**Hand-over after the visit to the state university's purchasing office**

Their process chemistry labs want a bench carousel autosampler: 41 septum vials turn under a needle that pierces them, and a valve lets in the reactor sample. It runs unattended overnight. They buy by tender, scored on price and ten years' upkeep by their own workshop. We need a middle-priced instrument. With other customers we expect 120 a year.

**Given**
- Vials: ND18, 10 ml, 22.5 mm across, 48 mm high with cap. Cap 18 mm, opening 8 mm, pre-slit septum. Allow 2 kg on the rack.
- Sample: watery, up to 2 bar, in 3.2 mm tube with 1/4-28 fittings.
- 230 V through a C14 inlet, 50 W at most. RS-232, a loop for their stop button, and 24 V, 0.5 A for their pump.

**Needs**
- The needle ends within 8 mm of the vial's floor and never touches it. The vial vents while it fills.
- Old septa take 50 N to pierce. Allow 75 N at the point as the worst load.
- From one vial to any other, needle in to needle in, in 15 s.
- No turning while the needle is in a vial. A power cut shuts the sample line.
- With the needle at rest, a 12 mm test finger does not fit under its point.
- The full rack lifts off by hand. Valve, needle and tube are changed with the case shut.
- Fume cupboard space: 420 wide, 550 deep, 450 mm high, cables not counted. At most 12 kg with empty vials.
- Spilled solvent or dilute acid must not reach the electrics. IEC 61010-1 applies.

**Our side**
We are an ordinary instrument shop with machining, sheet metal, welding, printing and assembly. Outside firms do castings, mouldings, extrusions, springs, rubber, plating, anodising and circuit boards.

## Design

## What 41 vials and 75 N ask for

A 22.5 mm vial gets a 23.2 mm hole, and 2.1 mm of metal to the next one. That is 25.3 mm a place, so 41 places make a circle of 41 × 25.3 / π = 330 mm.

The needle pushes at 165 mm from the rack's axis: 75 N × 0.165 m = 12.4 N m, which tries to tip the rack. Rack and load have an inertia of about 0.1 kg m². To reach 36°/s (0.63 rad/s) in 0.2 s takes 0.1 × 0.63 / 0.2 = 0.3 N m.

## Layout choices

| Question | Chosen | Weighed against it |
|---|---|---|
| Vial pattern | One ring, 372 mm outside, within the 420 allowed | Two rings of 24 and 17: only about 235 mm, but the needle needs a second slide of 28 mm |
| Tipping force | A roller 0.2 mm under the rack, below the needle | A 4 mm rack floor: adds 1.7 kg, and still overhangs its hub by 115 mm |
| Turning the rack | Stepper and belt, 6.25 : 1 | The same stepper direct: 0.26 N m at standstill, less than the 0.3 for that ramp |
| Needle drive | The nut turns, the screw rises | A turning screw would stand below the carriage's tab and meet the valve after 14.5 mm |
| Electrics | Hung under the deck | On the floor plate: every lead must then be long enough to open the case |

## A rack that lifts off under the needle

The rack is a 2 mm floor with two 1 mm guide rings on 16 posts. It sits on a 100 mm hub. Two 6 mm pins, 84 mm apart and at different radii, place it one way round only. Two thumb screws hold it.

The hub's boss and pins stand only 2 mm above the rack's seat. The user lifts the full rack just over 2 mm, slides it forward and takes it away. The caps have 4.5 mm under the stripper's foot.

The spindle runs in two 6002 bearings. A locknut clamps their inner rings on a spacer, and a 50 N wave washer takes out the play.

## Finding the right vial

Pulleys of 16 and 100 teeth give 0.26 × 6.25 = 1.6 N m at standstill. We rate it at 1.5, and at 0.75 while running, against the 0.3 needed.

A disc with one 0.5 mm slot a vial passes a light barrier. At half light the slot is 0.25 mm off. With the beam at 39 mm radius that is 0.25 × 165 / 39 = 1.1 mm at the vial. One extra slot, half way between two others, marks home. The barrier's plate slides 3 mm each way, half a slot pitch, so fixed angular errors are set out once.

A second sensor at the front of the deck looks at the rack itself. As 41 is odd, it stands between two index holes whenever a vial is under the needle. It therefore also notices a missing rack.

## Piercing, filling and pulling out

The needle works from 13 mm above the caps to 5.8 mm above the glass, a stroke of 54 mm. A steel stop ends the travel 3.8 mm above the glass.

The motor gives 0.07 N m at 2.5 A. The driver cuts off at 1.7 A, so 0.048 N m reaches the Tr6 × 2 screw. At a thread friction of 0.15 that makes 0.048 / (0.0025 × 0.288) = 67 N. The screw stands 18 mm behind the needle and the sliders are 71 mm apart, so their drag takes about 6 N. That leaves about 60 N. With a slippery thread (0.10) it reaches 75 N, the worst load.

That load and the drag, about 82 N, pass through the nut's flange, the hollow shaft and the upper bearing into the 6 mm top plate. At the column's front the plate sees 82 × 32 = 2,600 N mm on about 200 mm³, or 13 MPa. At the column's foot, 75 × 70 / 10 = 525 N is shared by two M5 screws.

The needle has a welded outer sleeve that vents the vial. We estimate buckling at 120 N with a free tip. The stripper holds the vial down as the needle leaves. Its 8 mm hole clears the 2.4 mm sleeve by 2.8 mm all round.

## A deck that sheds spills

Deck, front, sides and rear wall are one folded sheet with welded corners. The floor plate's rim stands inside the walls. The spindle's collar has sealant and a V-ring, the column's foot a bead, and the deck sensor a gasket. A spill over the front edge runs across the four rockers, so they are sealed switches, each on a 0.5 mm gasket of FKM. Over the rear edge it meets open vents and the unsealed mains inlet. Raised strips on the deck's front and rear edges must still be added, to send spills off at the sides.

## Pieces and how they are made

At 120 a year, press tools and moulds do not pay. Shapes are therefore flat blanks with straight folds, or simple turned and milled bodies.

| Pieces | Material | Process |
|---|---|---|
| Hood, tray, sensor brackets, stripper (1.5 mm); carriage plate (2 mm) | stainless 304 | laser, fold |
| Supply plate (1.5), motor and barrier plates, rack floor (2), guide rings (1), home disc (0.5) | stainless 304 | laser, flat |
| Bridge, 6 mm | aluminium 6061-T6 | laser, drill, ream |
| Pillars, bearing housing, hub, motor housing, screw cover | aluminium 6061-T6 | turn |
| Top plate, valve plate, support pad | aluminium 6061-T6 | mill |
| Column, 20 × 40 profile | aluminium 6063-T6 | saw, tap, ream |
| Spindle, spacers, posts, rotor shaft, ball seats | stainless 303 | turn |
| Ball nuts | phosphor bronze | turn from hexagon |
| Display bezel | PA12 | powder print |
| Controller board | FR4 | etch, solder |

Bought: motors, bearings, belt and pulleys, rail and sliders, lead screw and nut, sensors, valve, fittings, needle, power supply, display, rockers and connectors.

## Leads and the sample tube

Nothing electric turns with the rack. The needle motor's leads run down the column's hollow. The valve and both travel sensors plug into sealed M8 sockets in the deck, each with a different number of pins. The thirteen plugs on the board all differ too.

The sample tube is clamped in a groove of the valve plate, so its moving loop does not pull at the inlet. All 24 V for motors, valve and pump passes through the stop loop.

## Building and repairing it

1. Build the spindle, belt drive and stepper on the bridge, and screw it under the deck.
2. Build the column with rail, carriage and needle drive, and set it on two dowels.
3. Hang board and supply, and lay the leads.
4. Fit the valve, needle, stripper, hub and rack.
5. Centre a septum under the needle, lock the light barrier, and close the floor.

The valve comes off on its plate after one plug, the tube and needle fittings, and two M3 screws. To open the case, the workshop removes four feet and four screws.

## Check against the brief

The model does not yet include the changes called for below: it has no needle guard, rack lock or spill strips, and nothing that senses an empty place.

| Target | Verdict |
|---|---|
| 41 vials, 2 kg | 41 places: met. Running with 2 kg: to be tested |
| Within 8 mm of the floor, no contact | Met: 5.8 mm; 3.8 mm on the stop |
| Vent while filling | Vent sleeve fitted; flow to be tested |
| Pierce at 50 N | 60 N by calculation; to be tested |
| Bear 75 N | Needle estimated at 120 N; needle and stripper to be tested |
| 15 s between any two vials | Met by calculation: 2.7 up, 5.2 for half a turn, 2.7 down, about 11 s |
| No turning with the needle in | Missed: with or without current a hand can turn the rack, as the motor's 1.6 N m is only 9 N at its rim; a lock has to be worked out. Sensor interlock to be tested |
| Line shuts without power | Met: the valve is closed without current |
| 12 mm finger at rest | Met: 7 mm between point and stripper when parked. The upper stop ends the travel 4 mm higher, at 7 + 4 = 11 mm; a stop 10 mm further up would leave 21 mm |
| Rack off by hand, valve change with case shut | Met: the rack lifts 2 mm of the 4.5 free; all that holds valve, needle and tube is outside |
| 420 × 550 × 450 mm | Met: 372 × about 490 × 402, stop plug included |
| 12 kg | Estimated 9.6 kg; to be weighed |
| 2 bar | Fittings are rated 10 bar; valve and whole line to be tested |
| 50 W | 24 V × 1.5 A + 5 V × 0.5 A = 38.5 W, plus sensors and losses; mains draw to be tested |
| Inlet, RS-232, stop loop, pump output | Sockets: met. 0.5 A for the pump, of the rail's 1.5 A: to be tested |
| Spills, IEC 61010-1 | Missed: the needle's head can pinch, and spills can reach the mains inlet; the rest, sealed rockers included, to be tested |
| Middle price | Not costed; to be priced before release |
| Ten years' upkeep, unattended nights | Not shown: the life of lead nut, sliders, belt and valve has to be worked out, and night runs tested |

Weak spots, all open and to be cured before release:

- **Centring.** All errors together may put the needle 2.6 mm off the cap's middle, where it has 2.8 mm. That is too close for an estimate: the light slot's 1.1 mm must shrink, by stopping midway between its edges.
- **Pinching.** There is no guard. While it samples, the needle's head is 3.5 mm above the stripper's foot (1.5 mm on the stop), and a finger beside the needle can be caught there. A guard held by screws must close off the needle and its head down to the stripper's foot, clear of the passing caps. Its shape has to be worked out: on the left the inlet's 14 mm nut travels 60 mm, and a slot that lets it pass lets a finger pass too. The guard must therefore stand outside that nut, with only the tube in its slot, and still come off for a valve change. Below the foot only a vial covers the point, so the needle must not go down into an empty place, which nothing senses yet. A sensor that sees the cap under the needle must stay clear of the passing caps and of the carriage, which comes down behind the rack. Its place, range and lead have to be worked out and tried.
- **Front rockers.** The FKM of their seals stands dilute acid and many solvents, but acetone swells it, and attacks the deck sensor's acrylic lens. The strips must keep it off the rockers, and the lens must be glass. Spills of acetone are to be tested.
- **Holding the carriage.** With a slippery thread only seal drag holds it without current. That drag has to be worked out against the carriage's weight; if it falls short, the motor needs a brake.
- **Spares.** The lead screw and its nut are made to order, so the tender needs a stock of them.

design.py (build123d, millimetres) builds the pieces and their assembly, and ends with product, the parts list, where each made piece names the folder of its shop programs. Its other words: bodies: what moves as one, the first standing still; joins: how the copies of a body hold; joints: a tree, each at 0 in the pose drawn; stops: copies that meet at the end of a range; couples: gears, screws, belts and cables; cables: drawn only; order: each copy with the way it comes from, and how far; show: about six seconds of the product at work; carries: the load of its use; yearly: how many are made in a year; spec: the ratings, loads, sizes and flows of such a product; drives: what moves each axis; tools: tool points with their payload; unit: two parts of one bought reducer or screw. Part 1 of 4:

FILE: design.py
"""Carousel autosampler: a ring rack of 41 septum vials under a needle slide with a sampling valve."""
import math

from build123d import *


UP = (Align.CENTER, Align.CENTER, Align.MIN)
DOWN = (Align.CENTER, Align.CENTER, Align.MAX)
CLEAR = {2: 2.4, 3: 3.4, 4: 4.5, 5: 5.5}  # clearance holes by thread
PITCH = {2: 0.4, 3: 0.5, 4: 0.7, 5: 0.8}
LEAD_IN = 0.5
EDGE_BREAK = 0.25  # on the rack's plates and the hood's lower rim, where hands and vials meet them; it is cut and not drawn
HUB_SINK, TOP_SINK = 6.8, 11.2  # ISO 10642 heads of M3 and M5
DOWEL_FIT = 0.03  # a dowel's reamed hole is so much smaller where it is pressed in, and so much larger where it slips in

# ---- Case
SHEET = 1.5  # hood, tray and brackets, bent at a radius of one thickness
CASE_W = 320
DECK_Z = 70
DECK_FRONT = -194
SLOPE = 25  # the front leans back
CASE_REAR = 250
FOOT_H = 10
FLOOR_Z = FOOT_H + SHEET
CEILING_Z = DECK_Z - SHEET
SEAM = 0.4  # between hood and tray, and in the hood's corners before they are welded
RELIEF = 1  # beside the bends that meet in a corner
TRAY_HOLE = 5  # lets the tray float on its M4 screws
TRAY_FRONT, TRAY_RIM = -217, 18  # the tray is a plain cover; its rim stands inside the hood's walls
LIP_END = -199  # the hood's return under the front
LIP_NUTS = [(x, -207) for x in (-60, 60)]
REAR_NUTS, REAR_NUT_Z = (-130, 130), 21
CLINCH_HOLE = 5.4  # for M4 clinch nuts
PILLAR_D = 12
PILLARS = [(x, y) for y in (-152, 190) for x in (-118.5, 118.5)]
PILLAR_THREAD, PILLAR_DRILL = 12, 16  # depths at both ends
DECK_SCREW_L, DECK_SCREW_FLANGE = 16, (11.8, 1)  # ISO 7380-2 M5
VENT_L, VENT_W, VENT_PITCH, VENT_COUNT = 30, 3, 8, 7
FLOOR_VENTS, REAR_VENTS_X = [(x, -90) for x in (-100, 100)], 8  # middles of the rows; those in the floor also drain it

# ---- Front panel
PANEL_Z = 41  # centre line of display and rockers
ROCKER_X, ROCKER_PITCH = 52, 26.5
ROCKERS = [ROCKER_X + k * ROCKER_PITCH for k in range(4)]
ROCKER_CUT = (13, 19.2)  # standard cut-out of a 21 x 15 rocker
ROCKER_RIM, ROCKER_DEPTH, ROCKER_TILT, ROCKER_HOLLOW, ROCKER_GASKET = 2, 12.5, 10, 1, 0.5  # the gasket lies within the rim's height
KEY_TABS, KEY_TAB = [(0, v) for v in (-6, 0, 6)], (4.8, 0.8)
POLE_U, POLE_V, POLE_RIB = 4, 4.5, (1, 17)  # live and neutral stand edge-on, 7.2 apart, with a rib between them
POWER_TABS = [(u, v) for u in (-POLE_U, POLE_U) for v in (-POLE_V, POLE_V)]
TAB_L, TAB_PLUG_L = 8, 14
DISPLAY_X = -79
BEZEL, BEZEL_T, WINDOW = (58, 22), 1.2, (52, 16)
DISPLAY_CUT, BEZEL_COLLAR, BEZEL_PLAY = (56, 20), 4, 0.6
COVER_GLASS_T = 1  # bonded to the bezel's collar all round, so that the window is tight
DISPLAY_STUDS = [(u, v) for u in (-33, 33) for v in (-11.5, 11.5)]
DISPLAY_SPACER, DISPLAY_H = 11, 6.4
PCB_T = 1.6

# ---- Rear panel and electrics
# Everything electric hangs in the hood, clear of the floor, so every lead is cut to its length and the tray comes off alone.
REAR_Z = 45  # centre line of the sockets
INLET_X, INLET_CUT = 75, (27.5, 32)  # IEC 60320 C14 with fuse
DSUB_X, DSUB_CUT, DSUB_PITCH = -70, (19.6, 11.4), 25  # nine-pin D-sub
STOP_X, AUX_X = -104, -140  # M12 sockets, A-coded for the stop and B-coded for the pump
M10_HOLE, M12_HOLE, M16_HOLE = 10.2, 12.2, 16.2  # for the sockets and the deck sensor
DECK_SPACER = 9
SHELF_Z = CEILING_Z - DECK_SPACER  # the backs of the board and of the supply's plate
SUPPLY_AT, SUPPLY_Z = (100, 30), SHELF_Z - SHEET
SUPPLY_HOLES = [(u, v) for u in (-31, 31) for v in (-37, 37)]
SUPPLY_THREAD = 2  # a screw may enter its base no deeper
SUPPLY_PLATE, SUPPLY_EARS = (82, 124), [(u, v) for u in (-31, 31) for v in (-56, 56)]
HOOD_EARTH, TRAY_EARTH = (86, 135), (100, 205)
STUD_FLANGE, LUG_T, LUG_D, LOCK_WASHER_T, NUT_H = 1, 0.75, 4.3, 0.9, 3.2  # on the earth studs
SECOND_LUG = STUD_FLANGE + LUG_T + LOCK_WASHER_T + NUT_H  # the inlet's earth lies next to the hood, under a nut of its own
MAINS_X, KEYS_Y, SUPPLY_Y, MOTOR_X, INDEX_X = 150, -152, 112, -33, -66  # lanes of the wires, well away from the belt
HOOD_CLIPS = [*[(MAINS_X, y, 0) for y in (130, 20, -100)], (INDEX_X, -107, 0)]  # place and turn
BRIDGE_CLIPS = [*[(x, KEYS_Y, 90) for x in (30, -45)], *[(x, SUPPLY_Y, 90) for x in (-MOTOR_X, MOTOR_X)], (MOTOR_X, 162, 0)]
BOARD_AT, BOARD_SIZE = (-96, 20), (100, 160)  # parts downward
BOARD_HOLES, BOARD_HOLE_D = [(u, v) for u in (-45.5, 45.5) for v in (-75.5, 0, 75.5)], 3.2
JST = {  # pitch, length beyond the end pins, width, height, height with the plug
    "XH": (2.5, 4.9, 5.75, 7, 9.8), "PH": (2, 3.9, 4.5, 6, 8), "ZH": (1.5, 3, 3.5, 4.5, 5.8)}
PLUGS = {  # series, ways, place on the board, turn; no two are alike, so each lead fits its own header only
    "display": ("XH", 10, 22, -72, 0), "keys": ("PH", 9, -8, -72, 0), "index": ("PH", 3, -30, -72, 0),
    "stepper": ("XH", 4, -44, -58, 90), "phases": ("XH", 3, -44, 32, 90), "halls": ("ZH", 5, -44, 48, 90), "home": ("ZH", 3, -44, 60, 90),
    "supply": ("XH", 5, -32, 72, 0), "travel": ("PH", 4, -14, 72, 0), "valve": ("ZH", 2, -2, 72, 0), "host": ("ZH", 4, 9, 72, 0), "stop": ("XH", 2, 22, 72, 0), "aux": ("PH", 2, 34, 72, 0)}
DECK_SOCKETS = {"upper": (-22, 239), "lower": (-22, 222), "valve": (-58, 218)}  # sealed M8 sockets of 3, 4 and 5 pins
CABLE_D = 4  # of the valve and the travel sensors

# ---- Rack
VIALS, VIAL_R = 41, 165
VIAL_D, VIAL_H, VIAL_HOLE = 22.5, 46, 23.2  # ND18 headspace vial, 10 ml
CAP_D, CAP_H, CAP_TOP, CAP_OPENING = 18, 10.5, 48, 8
RACK_D, RING_BORE = 372, 271
RACK_Z, RACK_T, RING_T = 80, 2, 1
POSTS, POST_R, POST_D, POST_H = 8, 141, 7, 11.5
KEY_POST_R = 145  # the front post stands further out, so that the rings go on one way only
POST_BORE = 3.2
RING_Z = [RACK_Z + RACK_T + POST_H + k * (POST_H + RING_T) for k in range(2)]
INDEX_R, INDEX_D = 179, 7  # one hole a vial, counted by the deck sensor as it passes
INDEX_GASKET = (36, 22, 1)  # the dark pad under that sensor's ring
STATION = 90  # the needle stands over the rearmost vial
ROLLER, ROLLER_GAP = (4, 9, 4), 0.2  # a sealed 684 under the needle's station takes the piercing force, and rolls where the floor touches it
ROLLER_Z = RACK_Z - ROLLER_GAP - ROLLER[1] / 2
PAD, PAD_CORNER, PAD_SLOT, PAD_HOLES = (32, 12, 8.5), 2, (15, 4.5), (-12, 12)

# ---- Rack drive
BRIDGE_T, SPINE_W, BAR_W = 6, 84, 24
BRIDGE_Z = CEILING_Z - BRIDGE_T
TONGUE_X, TONGUE_W, TONGUE_END = 13, 50, 238  # carries the column
BRIDGE_WINDOWS = [(-88, 46, 54), (112, 48, 68)]  # y, width, length
RACK_BEARING = (15, 32, 9)  # 6002
RACK_BEARING_Z = (36, 59)
COLLAR_D, COLLAR_TOP, COLLAR_LIP, COLLAR_BORE, COLLAR_HOLE = 40, 71, 2.8, 20, 41
HOUSING_Z, FLANGE_D, FLANGE_T, FLANGE_R = 31.5, 60, 6.5, 25
CIRCLIP_D, CIRCLIP_GROOVE, CIRCLIP_T = 33.7, 1.3, 1.2  # DIN 472 32 x 1.2
GROOVE_TOP = RACK_BEARING_Z[0] - CIRCLIP_T + CIRCLIP_GROOVE
SPINDLE_Z, SPINDLE_END_D, SPINDLE_FLAT = 14, 12, 0.5
LOCKNUT_H, RELIEF_D, RELIEF_W = 5, 13.5, 2  # KM2, M15 x 1
NUT_SHIM = 1  # keeps the locknut clear of the circlip's lugs
LOCKNUT_Z = RACK_BEARING_Z[0] - NUT_SHIM - LOCKNUT_H
NECK_D, HEAD_D, HEAD_Z, HEAD_T, HEAD_R = 18, 38, 75.5, 4, 14
PILOT_D, PILOT_H = 12, 2
INNER_SPACER, OUTER_SPACER = (19, 15.1), (31.9, 28)  # outside, bore
WAVE_H = 1.6  # the wave washer pushes the outer rings apart, so that its 50 N go through the balls and take up the spindle's tilt
HUB_D, HUB_Z, HUB_BOSS_D, HUB_RECESS_D, HUB_R = 100, 73, 50, 40, 38
HUB_TOP = RACK_Z + RACK_T  # so low that a full rack lifts off under the stripper
# The screws of rack, hub and disc are unevenly spaced, and the two drive pins stand at different radii: each goes on one way only.
THUMB_ANGLES, HEAD_ANGLES, DISC_ANGLES = (10, 170), (90, 200, 340), (210, 330)
DRIVE_PINS, DRIVE_PIN_D, DRIVE_PIN_L = [(0, -44), (0, 40)], 6, 8
RACK_PIN_HOLE, RACK_BORE = DRIVE_PIN_D + 0.1, HUB_BOSS_D + 0.5  # the boss leads the rack on; the pins, in reamed holes, place its vials within 0.2
BELT_PITCH, BELT_W, BELT_TEETH, SMALL_TEETH, LARGE_TEETH = 2, 6, 150, 16, 100  # GT2
BELT_CENTRES = 87.9
PULLEY_FACE, SMALL_HUB, LARGE_HUB = 7, (13, 6), (25, 7)  # diameter and length of the hubs
PULLEY_Z = LOCKNUT_Z - LARGE_HUB[1]  # the upper flanges' top
BELT_Z = PULLEY_Z - 1 - PULLEY_FACE / 2
STANDOFF_L = 30
DRIVE_Z = BRIDGE_Z - STANDOFF_L
STEPPER_S, STEPPER_L, STEPPER_HOLES, STEPPER_PILOT, STEPPER_SHAFT = 42.3, 34, 31, 22, 18.5  # NEMA 17, ordered with a short shaft
MOTOR_PLATE, MOTOR_PLATE_T, MOTOR_POSTS, BELT_TAKE_UP = (78, 56), 2, (64, 36), 6
DISC_D, DISC_T, DISC_R, DISC_SLOT = 84, 0.5, 20, (0.5, 6)  # a slot is in the light while its vial is within 1.1 of the needle; the cap's opening leaves 2.8
BARRIER_Y, BARRIER_PLATE, BARRIER_TRAVEL = 57, (72, 14), 6  # the plate's slots phase the barrier to the needle, by half a vial's pitch each way
BARRIER_POSTS, BARRIER_SCREWS = [[(side * x, BARRIER_Y) for side in (-1, 1)] for x in (26, 11)]
BARRIER_Z, BARRIER_EAR = DRIVE_Z - MOTOR_PLATE_T, 3

# ---- Column
CELL, COLUMN_X, COLUMN_Y, COLUMN_TOP = 20, 10, 225, 316  # 20 x 40 profile, groove 5
COLUMN_FRONT, COLUMN_SIDE = COLUMN_Y - CELL / 2, COLUMN_X + CELL
CORES = [(COLUMN_X + u, COLUMN_Y) for u in (-CELL / 2, CELL / 2)]
GROOVE_W, GROOVE_LIP = 5.2, 1.8
GROOVE = [(GROOVE_W / 2, 0), (GROOVE_W / 2, GROOVE_LIP), (5.6, GROOVE_LIP), (5.6, 3.4), (2.7, 6.3)]  # half a groove: across, depth
HOLLOW = [(6.3, 2.7), (2.9, 6.1), (2.9, 8.2)]  # a quarter of the cable way
CORE_D, CORE_THREAD = 4.2, 14
COLUMN_PINS = [(COLUMN_X + side * 17.7, COLUMN_Y + side * 7.7) for side in (-1, 1)]  # in two solid corners of the profile
COLUMN_PIN_D, COLUMN_PIN_L, COLUMN_PIN_DRILL, DECK_PIN_HOLE = 2, 12, 7, 3  # they clock the column on the bridge, and pass the deck freely
COLUMN_PIN_HOLE = COLUMN_PIN_D - 0.02  # pressed into the bridge
COLUMN_PIN_SEAT = COLUMN_PIN_D + 0.1  # reamed in the column: takes up 0.1 in the pins' distance; the 0.16 that this leaves at the needle is phased out
CABLE_HOLE, BUSH_BORE = 11.2, 9.6  # the needle motor's plugs, 9.2 across their corners, pass through
BEAD = 1.5  # of sealant round the column's foot
RAIL_W, RAIL_H, RAIL_OPEN, RAIL_WALL, RAIL_L = 40, 9.5, 22, 1.5, 240
RAIL_SCREWS, STOP_Z, STOP_D, STOP_L = (111, 208, 305), (99, 280), 10, 6  # steel stops; on the lower one the needle is 3.8 above the glass, on the upper one 11 above the stripper's foot
SLIDER_L, SLIDER_Z, SLIDER_HOLES = 40, (172, 243), 20
STROKE = [STOP_Z[0] + STOP_D / 2 - (SLIDER_Z[0] - SLIDER_L / 2), STOP_Z[1] - STOP_D / 2 - (SLIDER_Z[1] + SLIDER_L / 2)]
PARKED, SAMPLING = 8, -46  # the needle's two working places; parked, its point is 13 over the caps and 7 over the stripper's foot, where a 12 mm finger doesn't pass
# The M8 travel sensors are bistable: the flag's magnet throws each as it passes, and it stays so up to the stop, with or without power.
# Both closed (above +6.5): needle clear, the rack may turn. Both open (below -44.5): needle at the bottom. Only the lower closed: on its way.
SENSOR_X, SENSOR_Z, SENSOR_HOLE = 40.5, (209.5, 260.5), 8.2
MAGNET, MAGNET_Z, SENSOR_GAP, SENSOR_L = (5, 2, 8), 254, 3, 32  # poles up and down
BRACKET_R, BRACKET_H, BRACKET_SCREWS = 9, 35, (14, 27)  # from the sensor's axis
STRIPPER_SCREWS, STRIPPER_EYE, EYE_D = (144.5, 166), (256, 155.5), 8
STRIPPER_TRAVEL, EYE_BORE = 2.5, 3  # slots under the screws' heads centre the foot on the needle; the eye's grommet grips the sample tube
STRIPPER_ROOT, STRIPPER_BEND, STRIPPER_Z = 190, 62, 134.5  # 4.5 over the caps; the rack lifts off its hub in 2
STRIPPER_ROOT_Z, ARM_L, ARM_TIP_Z, ARM_FOOT = (140, 157.5), 30, 142, 12
STRIPPER_OUTLINE = [(212, 159, 3), (213, 174, 3), (239, 176, 6), (268, 162, 8), (268, 148, 8), (246, 134, 6), (214, 136, 10)]  # y, z, corner radius
FOOT_HOLE, FOOT_FUNNEL, FOOT_R = CAP_OPENING, 9.5, 6.5  # the foot bears on the cap's rim, and stands 2.8 clear of the needle's sleeve all round
TOE_ANGLE, TOE_L = 30, 6.5  # the foot's turned-up toe leads the caps under it

# ---- Needle drive
SCREW_Y = 183
TOP_T, TOP_R, TOP_CORNER = 6, 24.5, 4
SPIGOT_H, CHANNEL_W, CHANNEL_DEPTH = 5, 6.4, 4.4
CHANNEL = [(4, 198.5), (COLUMN_X, COLUMN_Y + 1)]  # from the windings to the column's hollow
DRUM_D, DRUM_H = 43, 26.5
DRUM_Z = COLUMN_TOP - DRUM_H
DRUM_SCREWS, DRUM_SCREW_Z = (50, 140, 230), COLUMN_TOP - 2.7
DRUM_LIP, DRUM_MOUTH, WINDING_ROOM = 1, 20, 36
NUT_BEARING = (15, 24, 5)  # 6802
STATOR_D, STATOR_BORE, STACK, WINDING, STACK_Z = 38, 25.5, 6, 3, 299.5
ROTOR_BORE, ROTOR_H, ROTOR_COLLAR = 17, 9, (19.5, 1.5)
ROTOR_Z = STACK_Z + (STACK - ROTOR_H) / 2
SCREW_D, SCREW_LEAD, SCREW_L = 6, 2, 92  # Tr6 x 2
LEAD_NUT_D, LEAD_NUT_L = 10, 16
COVER_D, COVER_H, COVER_EDGE = 27, 80, 1.5
COVER_THREAD, COVER_SPIGOT, COVER_RELIEF = 20, 5.5, (18.5, 1.5)  # M20 x 1
COVER_BORE, COVER_DEPTH = 15, 68

# ---- Carriage
CARRIAGE_W, CARRIAGE_T, CARRIAGE_Z = 28, 2, (152, 263)
CARRIAGE_BACK = COLUMN_FRONT - RAIL_H - 1
TAB_END = 176
# Two ball nuts on loose cone seats clamp the screw to the tab, so that it stays on its own nut's axis: they take up 3 degrees and 0.8 to any side.
TAB_HOLE = 6
BALL_R, BALL_NUT_AF, BALL_NUT_H, BALL_FACE = 6, 7, 3, 4.6
SEAT_D, SEAT_BORE, SEAT_T, SEAT_MOUTH, SEAT_ANGLE = 10, 5.2, 1.3, 7.2, 120
FLAG_END, FLAG_Z = 47.5, (248, 258)
CARRIAGE_SCREWS = [z - SLIDER_HOLES / 2 for z in SLIDER_Z]  # each slider stays on when the valve plate is off; the upper screw's head lies in that plate's lead hole
PLATE_SCREWS = [z + SLIDER_HOLES / 2 for z in SLIDER_Z]
PLATE_W, PLATE_H, PLATE_T, PLATE_CORNER = 27, 80, 8, 2.5
PLATE_Z = sum(PLATE_SCREWS) / 2
PLATE_FRONT = CARRIAGE_BACK - CARRIAGE_T - PLATE_T
VALVE_D, VALVE_Z, VALVE_FRONT, VALVE_CAP = 28, 232.5, 150, 7
VALVE_NUB, VALVE_NUB_AT = (4, 2), 8  # diameter and height of the nub on its right side, and how far from its back
VALVE_SCREWS, COUNTERBORE = [(-7, -7), (7, 7)], (6.5, 4)
VALVE_PINS = [(-u, v) for u, v in VALVE_SCREWS]  # two dowels through the valve plate clock the valve on the carriage plate, and so the needle's point within 0.3
VALVE_PIN_D, VALVE_PIN_L, VALVE_PIN_IN = 3, 14, 4.2
VALVE_PIN_SEAT, VALVE_PIN_TRAVEL = VALVE_PIN_D + DOWEL_FIT, 1  # in the carriage plate the lower dowel has a hole, and the upper a slot that points at it
VALVE_LEAD_HOLE, VALVE_STUB = 10.5, (5, 6)  # the lead's moulded plug passes through
LEAD_Z, LEAD_BEND, LEAD_GROOVE, LEAD_DEPTH = 197.5, 13.5, 5, 6  # the valve's cable leaves at the left
LEAD_Y, GRIP_Z, GRIP_L = PLATE_FRONT + PLATE_T - LEAD_DEPTH + LEAD_GROOVE / 2, 213, 10  # a slit rubber sleeve grips it in the groove
TUBE_Z, TUBE_GROOVE = 247, (4, 3)  # width and depth: the plate's screws clamp the sample tube here by 0.2, so that its loop doesn't pull at the inlet
PORT_D, PORT_PITCH, PORT_DEPTH = 6.35, 0.907, 7  # 1/4-28 flat-bottom ports
ADAPTER_L, NUT_L, TUBE_D = 9.5, 12, 3.2
NOSE_D, NOSE_L, NOSE_CONE, NUT_GAP = 8, 6, (5.6, 4), 0.5  # M8 x 0.75; the nut stops on the ferrule, short of the hexagon, and drives it into the cone
FERRULE_D, FERRULE_COLLAR = 6, (7, 1.5)
FERRULE_TAIL, TUBE_BORE, TUBE_OUT = 2.5, 1.6, 5.5  # the inlet's ferrule stands out of its nut, against kinks
# The vent sleeve is welded to the needle at both ends, so that they bend as one: with a free tip they buckle at about 120 N.
NEEDLE_TIP, NEEDLE_D, SLEEVE_D = 135, 1.6, 2.4
NEEDLE_BORE, SLEEVE_BORE, NEEDLE_BARE, VENT_HOLE = 0.9, 1.9, 28, 0.8


def polar(r, angle):
    return r * math.cos(math.radians(angle)), r * math.sin(math.radians(angle))


def front_y(z):
    """The outer face of the sloping front at that height."""
    return DECK_FRONT - (DECK_Z - z) * math.tan(math.radians(SLOPE))


PANEL = Plane((0, front_y(PANEL_Z), PANEL_Z), x_dir=(1, 0, 0), z_dir=(0, *polar(1, 180 - SLOPE)))
REAR = Plane((0, CASE_REAR, REAR_Z), x_dir=(-1, 0, 0), z_dir=(0, 1, 0))
FLANGE_SCREWS = [polar(FLANGE_R, 45 + 90 * k) for k in range(4)]
HEAD_SCREWS = [polar(HEAD_R, a) for a in HEAD_ANGLES]
THUMB_SCREWS = [polar(HUB_R, a) for a in THUMB_ANGLES]
DISC_SCREWS = [polar(DISC_R, a) for a in DISC_ANGLES]
STEPPER_SCREWS = [(u * STEPPER_HOLES / 2, v * STEPPER_HOLES / 2) for u in (-1, 1) for v in (-1, 1)]
STEPPER_POSTS = [(u * MOTOR_POSTS[0] / 2, v * MOTOR_POSTS[1] / 2 - BELT_CENTRES) for u in (-1, 1) for v in (-1, 1)]
PAD_SCREWS = [(x, VIAL_R) for x in PAD_HOLES]
POST_PLACES = [polar(KEY_POST_R if k == POSTS // 2 else POST_R, STATION + k * 360 / POSTS) for k in range(POSTS)]


def bent_section(outside, t):
    """The section of a sheet whose bends all turn left along its outside line, at an inner radius of t."""
    points = [Vector(p) for p in outside]
    normals = [Vector(0, 0, 1).cross(b - a).normalized() for a, b in zip(points, points[1:])]
    pairs = zip([normals[0], *normals], [*normals, normals[-1]])
    inside = [p + (m + n) * (t / (1 + m.dot(n))) for p, (m, n) in zip(points, pairs)]
    corners = [[(p.X, p.Y, radius)[:3 if 0 < k < len(side) - 1 else 2] for k, p in enumerate(side)] for side, radius in ((points, 2 * t), (inside, t))]
    return rounded(corners[0] + corners[1][::-1])


def rounded(corners):
    """A polygon of (u, v) or (u, v, corner radius)."""
    with BuildSketch(mode=Mode.PRIVATE) as outline:
        Polygon(*[c[:2] for c in corners], align=None)
        for u, v, r in (c for c in corners if len(c) == 3):
            fillet(outline.vertices().sort_by_distance((u, v, 0))[0], r)
    return outline.sketch


def turned(profile):
    """A body of revolution about z from corners (diameter, z) or (diameter, z, chamfer)."""
    with BuildPart(mode=Mode.PRIVATE) as body:
        with BuildSketch(Plane.XZ) as half:
            Polygon(*[(c[0] / 2, c[1]) for c in profile], align=None)
            for d, z, size in (c for c in profile if len(c) == 3):
                chamfer(half.vertices().sort_by_distance((d / 2, z, 0))[0], size)
        revolve(axis=Axis.Z)
    return body.part


def ring(outer, inner, z0, z1):
    return turned([(inner, z0), (outer, z0), (outer, z1), (inner, z1)])


def tapped_hole(size, thread, drilled):
    """The room of a blind tapped hole that goes down from z = 0 and ends in the drill's point."""
    core = size - PITCH[size]
    return turned([(0, 0), (size, 0), (size, -thread), (core, -thread), (core, -drilled), (0, -drilled - 0.3 * core)])


# ================================================================ Case

def make_hood():
    """Deck, front, sides and rear wall in one, so that a spill runs off outside. Its corners are drawn open, as folded; they are welded shut and polished"""
    half, corner, lean = CASE_W / 2, 2 * SHEET + RELIEF, math.cos(math.radians(SLOPE))
    wall_z, brow = DECK_Z - corner, 2 * SHEET * math.tan(math.radians(90 - SLOPE) / 2) + RELIEF
    lip_bend_top = FLOOR_Z + 2 * SHEET * (1 + math.sin(math.radians(SLOPE)))
    low, high = (lip_bend_top - PANEL_Z) / lean + RELIEF, (DECK_Z - PANEL_Z) / lean - brow
    inset = (SHEET + SEAM) / lean  # the sides stand just behind the front
    nose_z = DECK_Z - (DECK_FRONT + inset - TRAY_FRONT) / math.tan(math.radians(SLOPE))
    along = bent_section([(CASE_REAR, wall_z), (CASE_REAR, DECK_Z), (DECK_FRONT, DECK_Z), (front_y(FLOOR_Z), FLOOR_Z), (LIP_END, FLOOR_Z)], SHEET)
    across = bent_section([(half, wall_z), (half, DECK_Z), (-half, DECK_Z), (-half, wall_z)], SHEET)
    side = rounded([(TRAY_FRONT, FOOT_H, 1.2), (CASE_REAR, FOOT_H, 1.2), (CASE_REAR, wall_z), (front_y(wall_z) + inset, wall_z), (TRAY_FRONT, nose_z)])
    with BuildPart() as hood:
        with BuildSketch(Plane.YZ):
            add(along)
        extrude(amount=half - corner, both=True)
        with BuildSketch(Plane.XZ.offset(corner - CASE_REAR)):
            add(across)
        extrude(amount=CASE_REAR - corner - DECK_FRONT - brow)
        with BuildSketch(Plane.YZ.offset(half - SHEET), Plane.YZ.offset(-half)):
            add(side)
        extrude(amount=SHEET)
        with Locations((0, CASE_REAR - SHEET / 2, FOOT_H)):
            Box(CASE_W - 2 * (SHEET + SEAM), SHEET, wall_z - FOOT_H, align=UP)
        with BuildSketch(PANEL):
            with Locations((0, (low + high) / 2)):
                Rectangle(CASE_W, high - low)
        extrude(amount=-SHEET)
        with BuildSketch(PANEL):
            with Locations(*[(x, 0) for x in ROCKERS]):
                Rectangle(*ROCKER_CUT)
            with Locations((DISPLAY_X, 0)):
                Rectangle(*DISPLAY_CUT)
        extrude(amount=-SHEET, mode=Mode.SUBTRACT)
        with BuildSketch(Plane.XY.offset(DECK_Z)):
            Circle(COLLAR_HOLE / 2)
            with Locations(*PILLARS, *CORES):
                Circle(CLEAR[5] / 2)
            with Locations((COLUMN_X, COLUMN_Y)):
                Circle(CABLE_HOLE / 2)
            with Locations(*COLUMN_PINS):
                Circle(DECK_PIN_HOLE / 2)
            with Locations(*PAD_SCREWS):
                Circle(CLEAR[4] / 2)
            with Locations((0, -INDEX_R)):
                Circle(M12_HOLE / 2)
            with Locations(*DECK_SOCKETS.values()):
                Circle(M10_HOLE / 2)
        extrude(amount=-SHEET, mode=Mode.SUBTRACT)
        with BuildSketch(Plane.XZ.offset(-CASE_REAR)):
            with Locations((INLET_X, REAR_Z)):
                RectangleRounded(*INLET_CUT, 1)
            with Locations((DSUB_X, REAR_Z)):
                RectangleRounded(*DSUB_CUT, 1)
                with GridLocations(DSUB_PITCH, 0, 2, 1):
                    Circle(POST_BORE / 2)
            with Locations((STOP_X, REAR_Z), (AUX_X, REAR_Z)):
                Circle(M16_HOLE / 2)
            with Locations(*[(x, REAR_NUT_Z) for x in REAR_NUTS]):
                Circle(TRAY_HOLE / 2)
            with Locations((REAR_VENTS_X, REAR_Z)):
                with GridLocations(VENT_PITCH, 0, VENT_COUNT, 1):
                    SlotOverall(VENT_L, VENT_W, rotation=90)
        extrude(amount=SHEET, mode=Mode.SUBTRACT)
        with Locations(*[(x, y, FLOOR_Z) for x, y in LIP_NUTS]):
            Cylinder(CLINCH_HOLE / 2, SHEET, align=UP, mode=Mode.SUBTRACT)
    return hood.part


def make_tray():
    half, back, top, corner = CASE_W / 2 - SHEET - SEAM, CASE_REAR - SHEET, FOOT_H + TRAY_RIM, 2 * SHEET + RELIEF
    with BuildPart() as tray:
        with BuildSketch(Plane.YZ):
            add(bent_section([(TRAY_FRONT, FOOT_H), (back, FOOT_H), (back, top)], SHEET))
        extrude(amount=half - corner, both=True)
        with BuildSketch(Plane.XZ.offset(corner - back)):
            add(bent_section([(-half, top), (-half, FOOT_H), (half, FOOT_H), (half, top)], SHEET))
        extrude(amount=back - LIP_END - 2 * corner)  # the sides begin behind the hood's lip
        with BuildSketch(Plane.XY.offset(FOOT_H)):
            with Locations(*PILLARS, *LIP_NUTS):
                Circle(TRAY_HOLE / 2)
            with Locations(*FLOOR_VENTS):
                with GridLocations(VENT_PITCH, 0, VENT_COUNT, 1):
                    SlotOverall(VENT_L, VENT_W, rotation=90)
        extrude(amount=SHEET, mode=Mode.SUBTRACT)
        with Locations(*[Location((x, back, REAR_NUT_Z), (90, 0, 0)) for x in REAR_NUTS]):
            Cylinder(CLINCH_HOLE / 2, SHEET, align=UP, mode=Mode.SUBTRACT)
    return tray.part


def make_supply_plate():
    with BuildPart() as plate:
        with BuildSketch():
            RectangleRounded(*SUPPLY_PLATE, 4)
            with Locations(*SUPPLY_HOLES, *SUPPLY_EARS):
                Circle(CLEAR[3] / 2, mode=Mode.SUBTRACT)
        extrude(amount=SHEET)
    return plate.part


PILLAR_H = BRIDGE_Z - FLOOR_Z


def make_pillar():
    with BuildPart() as pillar:
        add(turned([(0, 0), (PILLAR_D, 0, LEAD_IN), (PILLAR_D, PILLAR_H, LEAD_IN), (0, PILLAR_H)]))
        with Locations((0, 0, PILLAR_H)):
            add(tapped_hole(5, PILLAR_THREAD, PILLAR_DRILL), mode=Mode.SUBTRACT)
        add(tapped_hole(4, PILLAR_THREAD, PILLAR_DRILL), rotation=(180, 0, 0), mode=Mode.SUBTRACT)
    return pillar.part


def make_display_bezel():
    with BuildPart() as bezel:
        with BuildSketch():
            RectangleRounded(*BEZEL, 0.8)
        extrude(amount=BEZEL_T)
        chamfer(bezel.faces().sort_by(Axis.Z)[-1].edges(), 0.3)
        Box(DISPLAY_CUT[0] - BEZEL_PLAY, DISPLAY_CUT[1] - BEZEL_PLAY, BEZEL_COLLAR, align=DOWN)
        Box(*WINDOW, 4 * BEZEL_COLLAR, mode=Mode.SUBTRACT)
    return bezel.part


def make_controller_board():
    with BuildPart() as board:
        with BuildSketch():
            Rectangle(*BOARD_SIZE)
            with Locations(*BOARD_HOLES):
                Circle(BOARD_HOLE_D / 2, mode=Mode.SUBTRACT)
        extrude(amount=PCB_T)
    return board.part


# ================================================================ Rack drive

BRIDGE_TAPS = FLANGE_SCREWS + STEPPER_POSTS + BARRIER_POSTS
HOUSING_SEAT = RACK_BEARING[1] + 0.01  # H7
PULLEY_SEAT, PILOT_FIT, DRIVE_PIN_HOLE, ROLLER_PIN_HOLE = SPINDLE_END_D - 0.02, PILOT_D - 0.03, DRIVE_PIN_D - DOWEL_FIT, ROLLER[0] - DOWEL_FIT


def make_bridge():
    (x, front), rear = PILLARS[1], PILLARS[-1][1]
    with BuildPart() as bridge:
        with BuildSketch() as outline:
            with Locations((0, front), (0, rear)):
                SlotCenterToCenter(2 * x, BAR_W)
            with Locations((0, (front + rear) / 2)):
                Rectangle(SPINE_W, rear - front)
            fillet([v for v in outline.vertices() if abs(abs(v.X) - SPINE_W / 2) < 0.1 and front < v.Y < rear], 10)
            with Locations((TONGUE_X, TONGUE_END)):
                RectangleRounded(TONGUE_W, TONGUE_END - rear, 5, align=(Align.CENTER, Align.MAX))
            for y, wide, long in BRIDGE_WINDOWS:
                with Locations((0, y)):
                    RectangleRounded(wide, long, 4, mode=Mode.SUBTRACT)
        extrude(amount=BRIDGE_T)
        with Locations((0, 0, BRIDGE_T)):
            Hole(COLLAR_D / 2 + 0.1)
            with Locations(*PILLARS, *CORES):
                Hole(CLEAR[5] / 2)
            with Locations(*PAD_SCREWS):
                Hole(CLEAR[4] / 2)
            with Locations((COLUMN_X, COLUMN_Y)):
                Hole(CABLE_HOLE / 2)
            with Locations(*COLUMN_PINS):
                Hole(COLUMN_PIN_HOLE / 2)
            with Locations(*BRIDGE_TAPS):
                Hole(4 / 2)
    return bridge.part


def make_bearing_housing():
    seat, flange_z = HOUSING_SEAT, BRIDGE_Z - FLANGE_T
    with BuildPart() as housing:
        add(turned([(seat, HOUSING_Z, LEAD_IN), (COLLAR_D, HOUSING_Z, LEAD_IN), (COLLAR_D, flange_z), (FLANGE_D, flange_z, LEAD_IN), (FLANGE_D, BRIDGE_Z, LEAD_IN),
                    (COLLAR_D, BRIDGE_Z), (COLLAR_D, COLLAR_TOP, LEAD_IN), (COLLAR_BORE, COLLAR_TOP), (COLLAR_BORE, COLLAR_TOP - COLLAR_LIP), (seat, COLLAR_TOP - COLLAR_LIP)]))
        with Locations((0, 0, GROOVE_TOP)):
            Cylinder(CIRCLIP_D / 2, CIRCLIP_GROOVE, align=DOWN, mode=Mode.SUBTRACT)
        with Locations(*[(x, y, BRIDGE_Z) for x, y in FLANGE_SCREWS]):
            Hole(CLEAR[4] / 2, FLANGE_T)
    return housing.part


def make_spindle():
    seat, thread_end, shoulder, head_top = RACK_BEARING[0], RACK_BEARING_Z[0], RACK_BEARING_Z[1] + RACK_BEARING[2], HEAD_Z + HEAD_T
    end, pilot = PULLEY_SEAT, PILOT_FIT
    with BuildPart() as spindle:
        add(turned([(0, SPINDLE_Z), (end, SPINDLE_Z, LEAD_IN), (end, LOCKNUT_Z), (seat, LOCKNUT_Z, 0.7), (seat, shoulder), (NECK_D, shoulder, 0.3), (NECK_D, HEAD_Z),
                    (HEAD_D, HEAD_Z, LEAD_IN), (HEAD_D, head_top, LEAD_IN), (pilot, head_top), (pilot, head_top + PILOT_H, LEAD_IN), (0, head_top + PILOT_H)]))
        add(ring(seat + 1, RELIEF_D, thread_end, thread_end + RELIEF_W), mode=Mode.SUBTRACT)
        with Locations((SPINDLE_END_D / 2 - SPINDLE_FLAT, 0, SPINDLE_Z)):  # for the pulley's set screw
            Box(2, SPINDLE_END_D, LOCKNUT_Z - SPINDLE_Z - LEAD_IN, align=(Align.MIN, Align.CENTER, Align.MIN), mode=Mode.SUBTRACT)
        with Locations(*[(x, y, head_top) for x, y in HEAD_SCREWS]):
            Hole(3 / 2, HEAD_T)
    return spindle.part


SPACER_L = RACK_BEARING_Z[1] - RACK_BEARING_Z[0] - RACK_BEARING[2]


def spacer(outside, bore, length):
    with BuildPart() as sleeve:
        add(turned([(bore, 0, 0.3), (outside, 0, 0.3), (outside, length, 0.3), (bore, length, 0.3)]))
    return sleeve.part


def make_inner_spacer():
    return spacer(*INNER_SPACER, SPACER_L)


def make_outer_spacer():
    return spacer(*OUTER_SPACER, SPACER_L - WAVE_H)


def make_hub():
    seat = HEAD_Z + HEAD_T
    with BuildPart() as hub:
        add(turned([(HUB_RECESS_D, HUB_Z, LEAD_IN), (HUB_D, HUB_Z, LEAD_IN), (HUB_D, RACK_Z, LEAD_IN), (HUB_BOSS_D, RACK_Z), (HUB_BOSS_D, HUB_TOP, LEAD_IN),
                    (PILOT_D, HUB_TOP), (PILOT_D, seat, LEAD_IN), (HUB_RECESS_D, seat)]))
        with Locations(*[(x, y, HUB_TOP) for x, y in HEAD_SCREWS]):
            CounterSinkHole(CLEAR[3] / 2, HUB_SINK / 2, counter_sink_angle=90)
        with Locations(*[(x, y, RACK_Z) for x, y in THUMB_SCREWS]):
            Hole(4 / 2)
        with Locations(*[(x, y, RACK_Z) for x, y in DRIVE_PINS]):
            Hole(DRIVE_PIN_HOLE / 2)
    return hub.part


def make_motor_plate():
    with BuildPart() as plate:
        with BuildSketch():
            RectangleRounded(*MOTOR_PLATE, 4)
            Circle(STEPPER_PILOT / 2 + 0.1, mode=Mode.SUBTRACT)
            with Locations(*STEPPER_SCREWS):
                Circle(CLEAR[3] / 2, mode=Mode.SUBTRACT)
            with GridLocations(*MOTOR_POSTS, 2, 2):  # the slots set the belt's tension
                SlotCenterToCenter(BELT_TAKE_UP, CLEAR[4], rotation=90, mode=Mode.SUBTRACT)
        extrude(amount=MOTOR_PLATE_T)
    return plate.part


def make_barrier_plate():
    """Carries the light barrier; its screws face down, and are reached with the tray off."""
    with BuildPart() as plate:
        with BuildSketch():
            with Locations((0, BARRIER_Y)):
                RectangleRounded(*BARRIER_PLATE, 4)
            with Locations(*BARRIER_SCREWS):
                Circle(CLEAR[3] / 2, mode=Mode.SUBTRACT)
            with Locations(*BARRIER_POSTS):
                SlotCenterToCenter(BARRIER_TRAVEL, CLEAR[4], mode=Mode.SUBTRACT)
        extrude(amount=MOTOR_PLATE_T)
    return plate.part


def make_home_disc():
    """One slot a vial, in phase with the needle's station; one more, half way between two of them, marks home."""
    wide, deep = DISC_SLOT
    with BuildPart() as disc:
        with BuildSketch():
            Circle(DISC_D / 2)
            Circle(LARGE_HUB[0] / 2 + 0.1, mode=Mode.SUBTRACT)
            with Locations(*DISC_SCREWS):
                Circle(CLEAR[3] / 2, mode=Mode.SUBTRACT)
            with PolarLocations(DISC_D / 2, VIALS, STATION):
                Rectangle(2 * deep, wide, mode=Mode.SUBTRACT)
            with Locations((0, -DISC_D / 2)):
                Rectangle(wide, 2 * deep, mode=Mode.SUBTRACT)
        extrude(amount=DISC_T)
    return disc.part


def make_support_pad():
    """Carries the roller in its slot, on a pin that points at the rack's axis."""
    with BuildPart() as pad:
        with BuildSketch():
            RectangleRounded(*PAD[:2], PAD_CORNER)
            SlotOverall(*PAD_SLOT, mode=Mode.SUBTRACT)
        extrude(amount=PAD[2])
        with Locations(*[(x, 0, PAD[2]) for x in PAD_HOLES]):
            Hole(4 / 2)
        with Locations(Location((0, 0, ROLLER_Z - DECK_Z), (90, 0, 0))):
            Cylinder(ROLLER_PIN_HOLE / 2, PAD[1], mode=Mode.SUBTRACT)
    return pad.part


# ================================================================ Rack

def make_rack_floor():
    with BuildPart() as floor:
        with BuildSketch():
            Circle(RACK_D / 2)
            Circle(RACK_BORE / 2, mode=Mode.SUBTRACT)
            with Locations(*THUMB_SCREWS):
                Circle(CLEAR[4] / 2, mode=Mode.SUBTRACT)
            with Locations(*DRIVE_PINS):
                Circle(RACK_PIN_HOLE / 2, mode=Mode.SUBTRACT)
            with Locations(*POST_PLACES):
                Circle(CLEAR[3] / 2, mode=Mode.SUBTRACT)
            with PolarLocations(INDEX_R, VIALS, STATION):
                Circle(INDEX_D / 2, mode=Mode.SUBTRACT)
        extrude(amount=RACK_T)
    return floor.part


def make_guide_ring():
    with BuildPart() as guide:
        with BuildSketch():
            Circle(RACK_D / 2)
            Circle(RING_BORE / 2, mode=Mode.SUBTRACT)
            with Locations(*POST_PLACES):
                Circle(CLEAR[3] / 2, mode=Mode.SUBTRACT)
            with PolarLocations(VIAL_R, VIALS, STATION):
                Circle(VIAL_HOLE / 2, mode=Mode.SUBTRACT)
        extrude(amount=RING_T)
    return guide.part


def make_rack_post():
    with BuildPart() as post:
        add(turned([(POST_BORE, 0), (POST_D, 0, 0.3), (POST_D, POST_H), (POST_BORE, POST_H)]))
    return post.part


# ================================================================ Column

def column_outline():
    """The profile's outside, with its six grooves."""
    groove = GROOVE + [(-u, d) for u, d in GROOVE[::-1]]
    with BuildSketch(mode=Mode.PRIVATE) as outline:
        RectangleRounded(2 * CELL, CELL, 1.5)
        with Locations(*[Location((u * CELL / 2, 0, 0), (0, 0, a)) for u in (-1, 1) for a in (0, 180, -90 * u)]):
            Polygon(*[(u, CELL / 2 - d) for u, d in groove[::-1]], align=None, mode=Mode.SUBTRACT)
    return outline.sketch


def make_column():
    quarter = HOLLOW + [(-u, v) for u, v in HOLLOW[::-1]]
    high, outline = COLUMN_TOP - DECK_Z, column_outline()
    with BuildPart() as column:
        with BuildSketch():
            add(outline)
            Polygon(*quarter, *[(-u, -v) for u, v in quarter], align=None, mode=Mode.SUBTRACT)
            with GridLocations(CELL, 0, 2, 1):
                Circle(CORE_D / 2, mode=Mode.SUBTRACT)
        extrude(amount=high)
        with Locations((0, 0, CORE_THREAD / 2), (0, 0, high - CORE_THREAD / 2)):
            with GridLocations(CELL, 0, 2, 1):
                Cylinder(5 / 2, CORE_THREAD, mode=Mode.SUBTRACT)
        with Locations(*[(x - COLUMN_X, y - COLUMN_Y) for x, y in COLUMN_PINS]):
            add(turned([(0, 0), (COLUMN_PIN_SEAT, 0), (COLUMN_PIN_SEAT, COLUMN_PIN_DRILL), (0, COLUMN_PIN_DRILL + 0.3 * COLUMN_PIN_SEAT)]), mode=Mode.SUBTRACT)
    return column.part


def make_sensor_bracket():
    """Drawn at the column's side, with the sensor's axis on z = 0."""
    web_x, flange_y = COLUMN_SIDE + 2 * SHEET, COLUMN_FRONT + 2 * SHEET
    bend = bent_section([(COLUMN_SIDE, flange_y + 1), (COLUMN_SIDE, COLUMN_FRONT), (web_x + 1, COLUMN_FRONT)], SHEET)
    apex = Vector(web_x + 1, BRACKET_H)
    to_apex = apex - Vector(SENSOR_X, 0)
    touch = polar(BRACKET_R, math.degrees(math.atan2(to_apex.Y, to_apex.X) - math.acos(BRACKET_R / to_apex.length)))
    with BuildPart() as bracket:
        with BuildSketch(Plane.XY.offset(-BRACKET_R)):
            add(bend)
        extrude(amount=BRACKET_R + BRACKET_H)
        with BuildSketch(Plane.XZ.offset(-COLUMN_FRONT)):
            with BuildLine():
                Polyline((SENSOR_X + touch[0], touch[1]), apex, (apex.X, -BRACKET_R), (SENSOR_X, -BRACKET_R))
                ThreePointArc((SENSOR_X, -BRACKET_R), (SENSOR_X + BRACKET_R, 0), (SENSOR_X + touch[0], touch[1]))
            make_face()
        extrude(amount=-SHEET)
        with BuildSketch(Plane.YZ.offset(COLUMN_SIDE)):
            add(rounded([(flange_y + 1, -BRACKET_R), (COLUMN_FRONT + CELL - 2, -BRACKET_R, 3), (COLUMN_FRONT + CELL - 2, BRACKET_H, 3), (flange_y + 1, BRACKET_H)]))
            with Locations(*[(COLUMN_Y, z) for z in BRACKET_SCREWS]):
                Circle(CLEAR[4] / 2, mode=Mode.SUBTRACT)
        extrude(amount=SHEET)
        with Locations(Location((SENSOR_X, COLUMN_FRONT, 0), (90, 0, 0))):
            Cylinder(SENSOR_HOLE / 2, SHEET, align=DOWN, mode=Mode.SUBTRACT)
    return bracket.part


def make_stripper():
    """Holds the vial down while the needle comes out."""
    low, high = STRIPPER_ROOT_Z
    centre, out = Vector(COLUMN_SIDE - SHEET, STRIPPER_ROOT), Vector(*polar(1, -STRIPPER_BEND))
    arm = Plane(centre + out * 2 * SHEET, x_dir=(*polar(1, 270 - STRIPPER_BEND), 0), z_dir=(0, 0, 1))  # x along the arm, y out of its front
    needle = arm.to_local_coords(Vector(0, VIAL_R, 0))
    heel, foot_z = ARM_L - ARM_FOOT, STRIPPER_Z + 2 * SHEET
    ball, end, front, back = heel + 8, needle.X + FOOT_R, needle.Y + FOOT_R, needle.Y - FOOT_R
    notch = SHEET + LEAD_IN  # relieves the end of the foot's bend
    kink, (ahead, rise) = front + 2 * SHEET * math.tan(math.radians(TOE_ANGLE) / 2), polar(TOE_L, TOE_ANGLE)
    toe = bent_section([(front - RELIEF, STRIPPER_Z), (kink, STRIPPER_Z), (kink + ahead, STRIPPER_Z + rise)], SHEET)
    flange = rounded([(STRIPPER_ROOT, low), *STRIPPER_OUTLINE[::-1], (STRIPPER_ROOT, high)])
    with BuildPart() as stripper:
        with BuildSketch(Plane.YZ.offset(COLUMN_SIDE)):
            add(flange)
            with Locations(*[(COLUMN_Y, z) for z in STRIPPER_SCREWS]):
                SlotCenterToCenter(STRIPPER_TRAVEL, CLEAR[4], mode=Mode.SUBTRACT)
            with Locations(STRIPPER_EYE):
                Circle(EYE_D / 2, mode=Mode.SUBTRACT)
        extrude(amount=SHEET)
        with BuildSketch(Plane.XZ.offset(-STRIPPER_ROOT)):
            with Locations((COLUMN_SIDE, low)):
                Rectangle(SHEET, high - low, align=Align.MIN)
        revolve(axis=Axis(centre, (0, 0, -1)), revolution_arc=STRIPPER_BEND)
        with BuildSketch(Plane(arm.origin, x_dir=arm.x_dir, z_dir=-arm.y_dir)):
            Polygon((0, low), (heel, foot_z + LEAD_IN), (heel, foot_z), (ARM_L, foot_z), (ARM_L, ARM_TIP_Z), (0, high), align=None)
        extrude(amount=SHEET)
        with BuildSketch(Plane(arm.origin + arm.x_dir * heel, x_dir=arm.y_dir, z_dir=arm.x_dir)):
            with Locations((SHEET, foot_z)):
                Circle(2 * SHEET)
                Circle(SHEET, mode=Mode.SUBTRACT)
                Rectangle(2 * SHEET, 2 * SHEET, align=Align.MAX, mode=Mode.INTERSECT)
        extrude(amount=ARM_FOOT)
        with BuildSketch(arm.offset(STRIPPER_Z)):
            add(rounded([(heel, SHEET), (ARM_L, SHEET), (ARM_L, notch), (ARM_L + SHEET, notch), (ARM_L + SHEET + notch - back, back, 3), (end, back, 6),
                         (end, front - RELIEF), (ball, front - RELIEF), (heel, 3 * SHEET)]))
        extrude(amount=SHEET)
        with BuildSketch(Plane(arm.origin + arm.x_dir * ball, x_dir=arm.y_dir, z_dir=arm.x_dir)):
            add(toe)
        extrude(amount=end - ball)
        with Locations((0, VIAL_R, STRIPPER_Z + SHEET)):
            CounterSinkHole(FOOT_HOLE / 2, FOOT_FUNNEL / 2, counter_sink_angle=90)
    return stripper.part


# ================================================================ Needle drive

SPIGOT_D = STATOR_D - 0.05
TOP_SEAT, DRUM_SEAT, JOURNAL_D = NUT_BEARING[1] - 0.01, NUT_BEARING[1] + 0.01, NUT_BEARING[0] + 0.01  # K6, H7 and k5, each against a shoulder
DRUM_THREAD, DRUM_DRILL = 4.2, 5.2

def make_top_plate():
    """Drawn on the screw's axis, its underside on z = 0."""
    step, back = COLUMN_FRONT - SCREW_Y, COLUMN_FRONT + CELL - SCREW_Y
    with BuildPart() as plate:
        with BuildSketch() as outline:
            add(rounded([(-RAIL_W / 2, 0), (RAIL_W / 2, 0), (RAIL_W / 2, step, TOP_CORNER), (COLUMN_SIDE, step, 1.5), (COLUMN_SIDE, back, 1.5), (-RAIL_W / 2, back, TOP_CORNER)]))
            Circle(TOP_R)
            fillet([v for v in outline.vertices() if abs(math.hypot(v.X, v.Y) - TOP_R) < 0.01 and v.Y > 1], 2 * TOP_CORNER)
        extrude(amount=TOP_T)
        add(turned([(0, 0), (0, -SPIGOT_H), (SPIGOT_D, -SPIGOT_H, 0.3), (SPIGOT_D, 0)]))
        add(turned([(0, 0), (0, -SPIGOT_H), (TOP_SEAT + 0.6, -SPIGOT_H), (TOP_SEAT, 0.3 - SPIGOT_H), (TOP_SEAT, 0)]), mode=Mode.SUBTRACT)
        with Locations((0, 0, TOP_T)):
            Hole(COVER_THREAD / 2)
            with Locations(*[(x, y - SCREW_Y) for x, y in CORES]):
                CounterSinkHole(CLEAR[5] / 2, TOP_SINK / 2, counter_sink_angle=90)
        with BuildSketch(Plane.XY.offset(CHANNEL_DEPTH)):  # leads the motor's cables to the column's hollow
            SlotArc(Edge.make_line(*[(x, y - SCREW_Y) for x, y in CHANNEL]), CHANNEL_W)
        extrude(amount=-CHANNEL_DEPTH - SPIGOT_H, mode=Mode.SUBTRACT)
        for angle in DRUM_SCREWS:
            with Locations(Plane((*polar(STATOR_D / 2, angle), DRUM_SCREW_Z - COLUMN_TOP), z_dir=(*polar(1, angle), 0))):
                add(tapped_hole(2, DRUM_THREAD, DRUM_DRILL), mode=Mode.SUBTRACT)
    return plate.part


STATOR_SEAT = STATOR_D + 0.05  # bonded


def make_motor_housing():
    seat, floor, shoulder = DRUM_SEAT, DRUM_LIP + NUT_BEARING[2], STACK_Z - DRUM_Z
    with BuildPart() as drum:
        add(turned([(DRUM_MOUTH, 0), (DRUM_D, 0, LEAD_IN), (DRUM_D, DRUM_H), (STATOR_SEAT, DRUM_H, LEAD_IN), (STATOR_SEAT, shoulder), (WINDING_ROOM, shoulder),
                    (WINDING_ROOM, floor), (seat, floor, LEAD_IN), (seat, DRUM_LIP), (DRUM_MOUTH, DRUM_LIP)]))
        for angle in DRUM_SCREWS:
            with Locations(Plane((*polar(DRUM_D / 2, angle), DRUM_SCREW_Z - DRUM_Z), z_dir=(*polar(1, angle), 0))):
                Cylinder(CLEAR[2] / 2, 4, align=DOWN, mode=Mode.SUBTRACT)
    return drum.part


SHAFT_Z = DRUM_Z + DRUM_LIP
SHAFT_L = COLUMN_TOP - SHAFT_Z
ROTOR_SEAT = ROTOR_BORE - 0.04  # bonded


def make_rotor_shaft():
    seat, wide, stop = JOURNAL_D, NUT_BEARING[2], ROTOR_Z - SHAFT_Z
    collar, thick = ROTOR_COLLAR
    with BuildPart() as shaft:
        add(turned([(LEAD_NUT_D, 0, 0.3), (seat, 0, 0.3), (seat, wide), (ROTOR_SEAT, wide), (ROTOR_SEAT, stop - thick), (collar, stop - thick), (collar, stop), (ROTOR_SEAT, stop),
                    (ROTOR_SEAT, SHAFT_L - wide, 0.3), (seat, SHAFT_L - wide), (seat, SHAFT_L, 0.3), (LEAD_NUT_D, SHAFT_L)]))
    return shaft.part


def make_screw_cover():
    relief, wide = COVER_RELIEF
    with BuildPart() as cover:
        add(turned([(COVER_BORE, -COVER_SPIGOT), (COVER_THREAD, -COVER_SPIGOT, 0.7), (COVER_THREAD, -wide), (relief, -wide), (relief, 0), (COVER_D, 0),
                    (COVER_D, COVER_H), (0, COVER_H), (0, COVER_DEPTH + 0.18 * COVER_BORE), (COVER_BORE, COVER_DEPTH)]))
        fillet(cover.faces().sort_by(Axis.Z)[-1].edges(), COVER_EDGE)
    return cover.part


# ================================================================ Carriage

def dowel_slot():
    """The upper dowel's slot, seen from the front."""
    (u0, v0), (u1, v1) = VALVE_PINS
    with BuildSketch(mode=Mode.PRIVATE) as slot:
        with Locations((u1, VALVE_Z + v1)):
            SlotCenterToCenter(VALVE_PIN_TRAVEL, VALVE_PIN_SEAT, rotation=math.degrees(math.atan2(v1 - v0, u1 - u0)))
    return slot.sketch


def make_carriage_plate():
    low, high = CARRIAGE_Z
    section = bent_section([(CARRIAGE_BACK, low), (CARRIAGE_BACK, high), (TAB_END, high)], CARRIAGE_T)
    with BuildPart() as plate:
        with BuildSketch(Plane.YZ):
            add(section)
        extrude(amount=CARRIAGE_W / 2, both=True)
        fillet(plate.edges().filter_by(Axis.Z).group_by(Axis.Y)[0], 5)
        fillet(plate.edges().filter_by(Axis.Y).group_by(Axis.Z)[0], 1.5)
        with BuildSketch(Plane.XZ.offset(-CARRIAGE_BACK)):  # the flag that carries the magnet past the two sensors
            add(rounded([(0, FLAG_Z[0]), (FLAG_END, FLAG_Z[0], 1), (FLAG_END, FLAG_Z[1], 1), (0, FLAG_Z[1])]))
        extrude(amount=CARRIAGE_T)
        with Locations(*[Location((0, CARRIAGE_BACK, z), (90, 0, 0)) for z in CARRIAGE_SCREWS + PLATE_SCREWS]):
            Cylinder(CLEAR[3] / 2, CARRIAGE_T, align=UP, mode=Mode.SUBTRACT)
        with BuildSketch(Plane.XZ.offset(-CARRIAGE_BACK)):
            add(dowel_slot())
            with Locations(Vector(VALVE_PINS[0]) + Vector(0, VALVE_Z)):
                Circle(VALVE_PIN_SEAT / 2)
        extrude(amount=CARRIAGE_T, mode=Mode.SUBTRACT)
        with Locations((0, SCREW_Y, high)):
            Hole(TAB_HOLE / 2, CARRIAGE_T)
    return plate.part


SEAT_SLOPE = math.radians(90 - SEAT_ANGLE / 2)
BALL_CENTRE = math.sqrt(BALL_R ** 2 - (BALL_FACE / 2) ** 2)  # above the nut's face
BALL_NUT_Z = SEAT_T - SEAT_MOUTH / 2 * math.tan(SEAT_SLOPE) + BALL_R / math.cos(SEAT_SLOPE) - BALL_CENTRE  # that face above the tab


def make_ball_seat():
    cone = (SEAT_MOUTH - SEAT_BORE) / 2 * math.tan(SEAT_SLOPE)
    with BuildPart() as seat:
        add(turned([(SEAT_BORE, 0), (SEAT_D, 0), (SEAT_D, SEAT_T), (SEAT_MOUTH, SEAT_T), (SEAT_BORE, SEAT_T - cone)]))
    return seat.part


def make_ball_nut():
    """An M4 nut whose ball face points down."""
    with BuildPart() as nut:
        add(hexagon(BALL_NUT_AF, 0, BALL_NUT_H))
        with Locations((0, 0, BALL_CENTRE)):
            Sphere(BALL_R, mode=Mode.INTERSECT)
        Hole(4 / 2)
    return nut.part


def lead_path():
    """The middle of the cable groove in the valve plate."""
    top, out = VALVE_Z - PLATE_Z, LEAD_Z - PLATE_Z
    with BuildLine(mode=Mode.PRIVATE) as path:
        FilletPolyline((0, top), (0, out), (PLATE_W / 2 + LEAD_GROOVE, out), radius=LEAD_BEND)
    return path.wire()


def make_valve_plate():
    """Drawn with its front on z = 0 and its back up."""
    valve = VALVE_Z - PLATE_Z
    with BuildPart() as plate:
        with BuildSketch():
            RectangleRounded(PLATE_W, PLATE_H, PLATE_CORNER)
        extrude(amount=PLATE_T)
        with BuildSketch(Plane.XY.offset(PLATE_T)):
            make_face(lead_path().offset_2d(LEAD_GROOVE / 2).edges())
        extrude(amount=-LEAD_DEPTH, mode=Mode.SUBTRACT)
        with Locations((0, 0, PLATE_T)):
            with Locations((0, TUBE_Z - PLATE_Z)):
                Box(PLATE_W, *TUBE_GROOVE, align=DOWN, mode=Mode.SUBTRACT)
            with Locations(*[(0, z - PLATE_Z) for z in PLATE_SCREWS]):
                Hole(CLEAR[3] / 2)
            with Locations(*[(-u, valve + v) for u, v in VALVE_PINS]):
                Hole((VALVE_PIN_D - DOWEL_FIT) / 2)
            with Locations(*[(-u, valve + v) for u, v in VALVE_SCREWS]):
                CounterBoreHole(CLEAR[3] / 2, COUNTERBORE[0] / 2, COUNTERBORE[1])
            with Locations((0, valve)):
                Hole(VALVE_LEAD_HOLE / 2)
    return plate.part


# ================================================================ Standard parts

HEADS = {  # head diameter, head height, key
    ("ISO4762", 3): (5.5, 3, 2.5), ("ISO4762", 4): (7, 4, 3), ("ISO4762", 5): (8.5, 5, 4),
    ("ISO7380", 3): (5.7, 1.65, 2), ("ISO7380", 4): (7.6, 2.2, 2.5), ("ISO7380", 5): (9.5, 2.75, 3),
    ("ISO10642", 3): (6.72, 1.86, 2), ("ISO10642", 5): (11.2, 3.1, 3), ("ISO7045", 2): (4, 1.6, 2)}


def hexagon(across, z0, z1):
    with BuildPart(mode=Mode.PRIVATE) as prism:
        with BuildSketch(Plane.XY.offset(z0)):
            RegularPolygon(across / 2, 6, major_radius=False)
        extrude(amount=z1 - z0)
    return prism.part
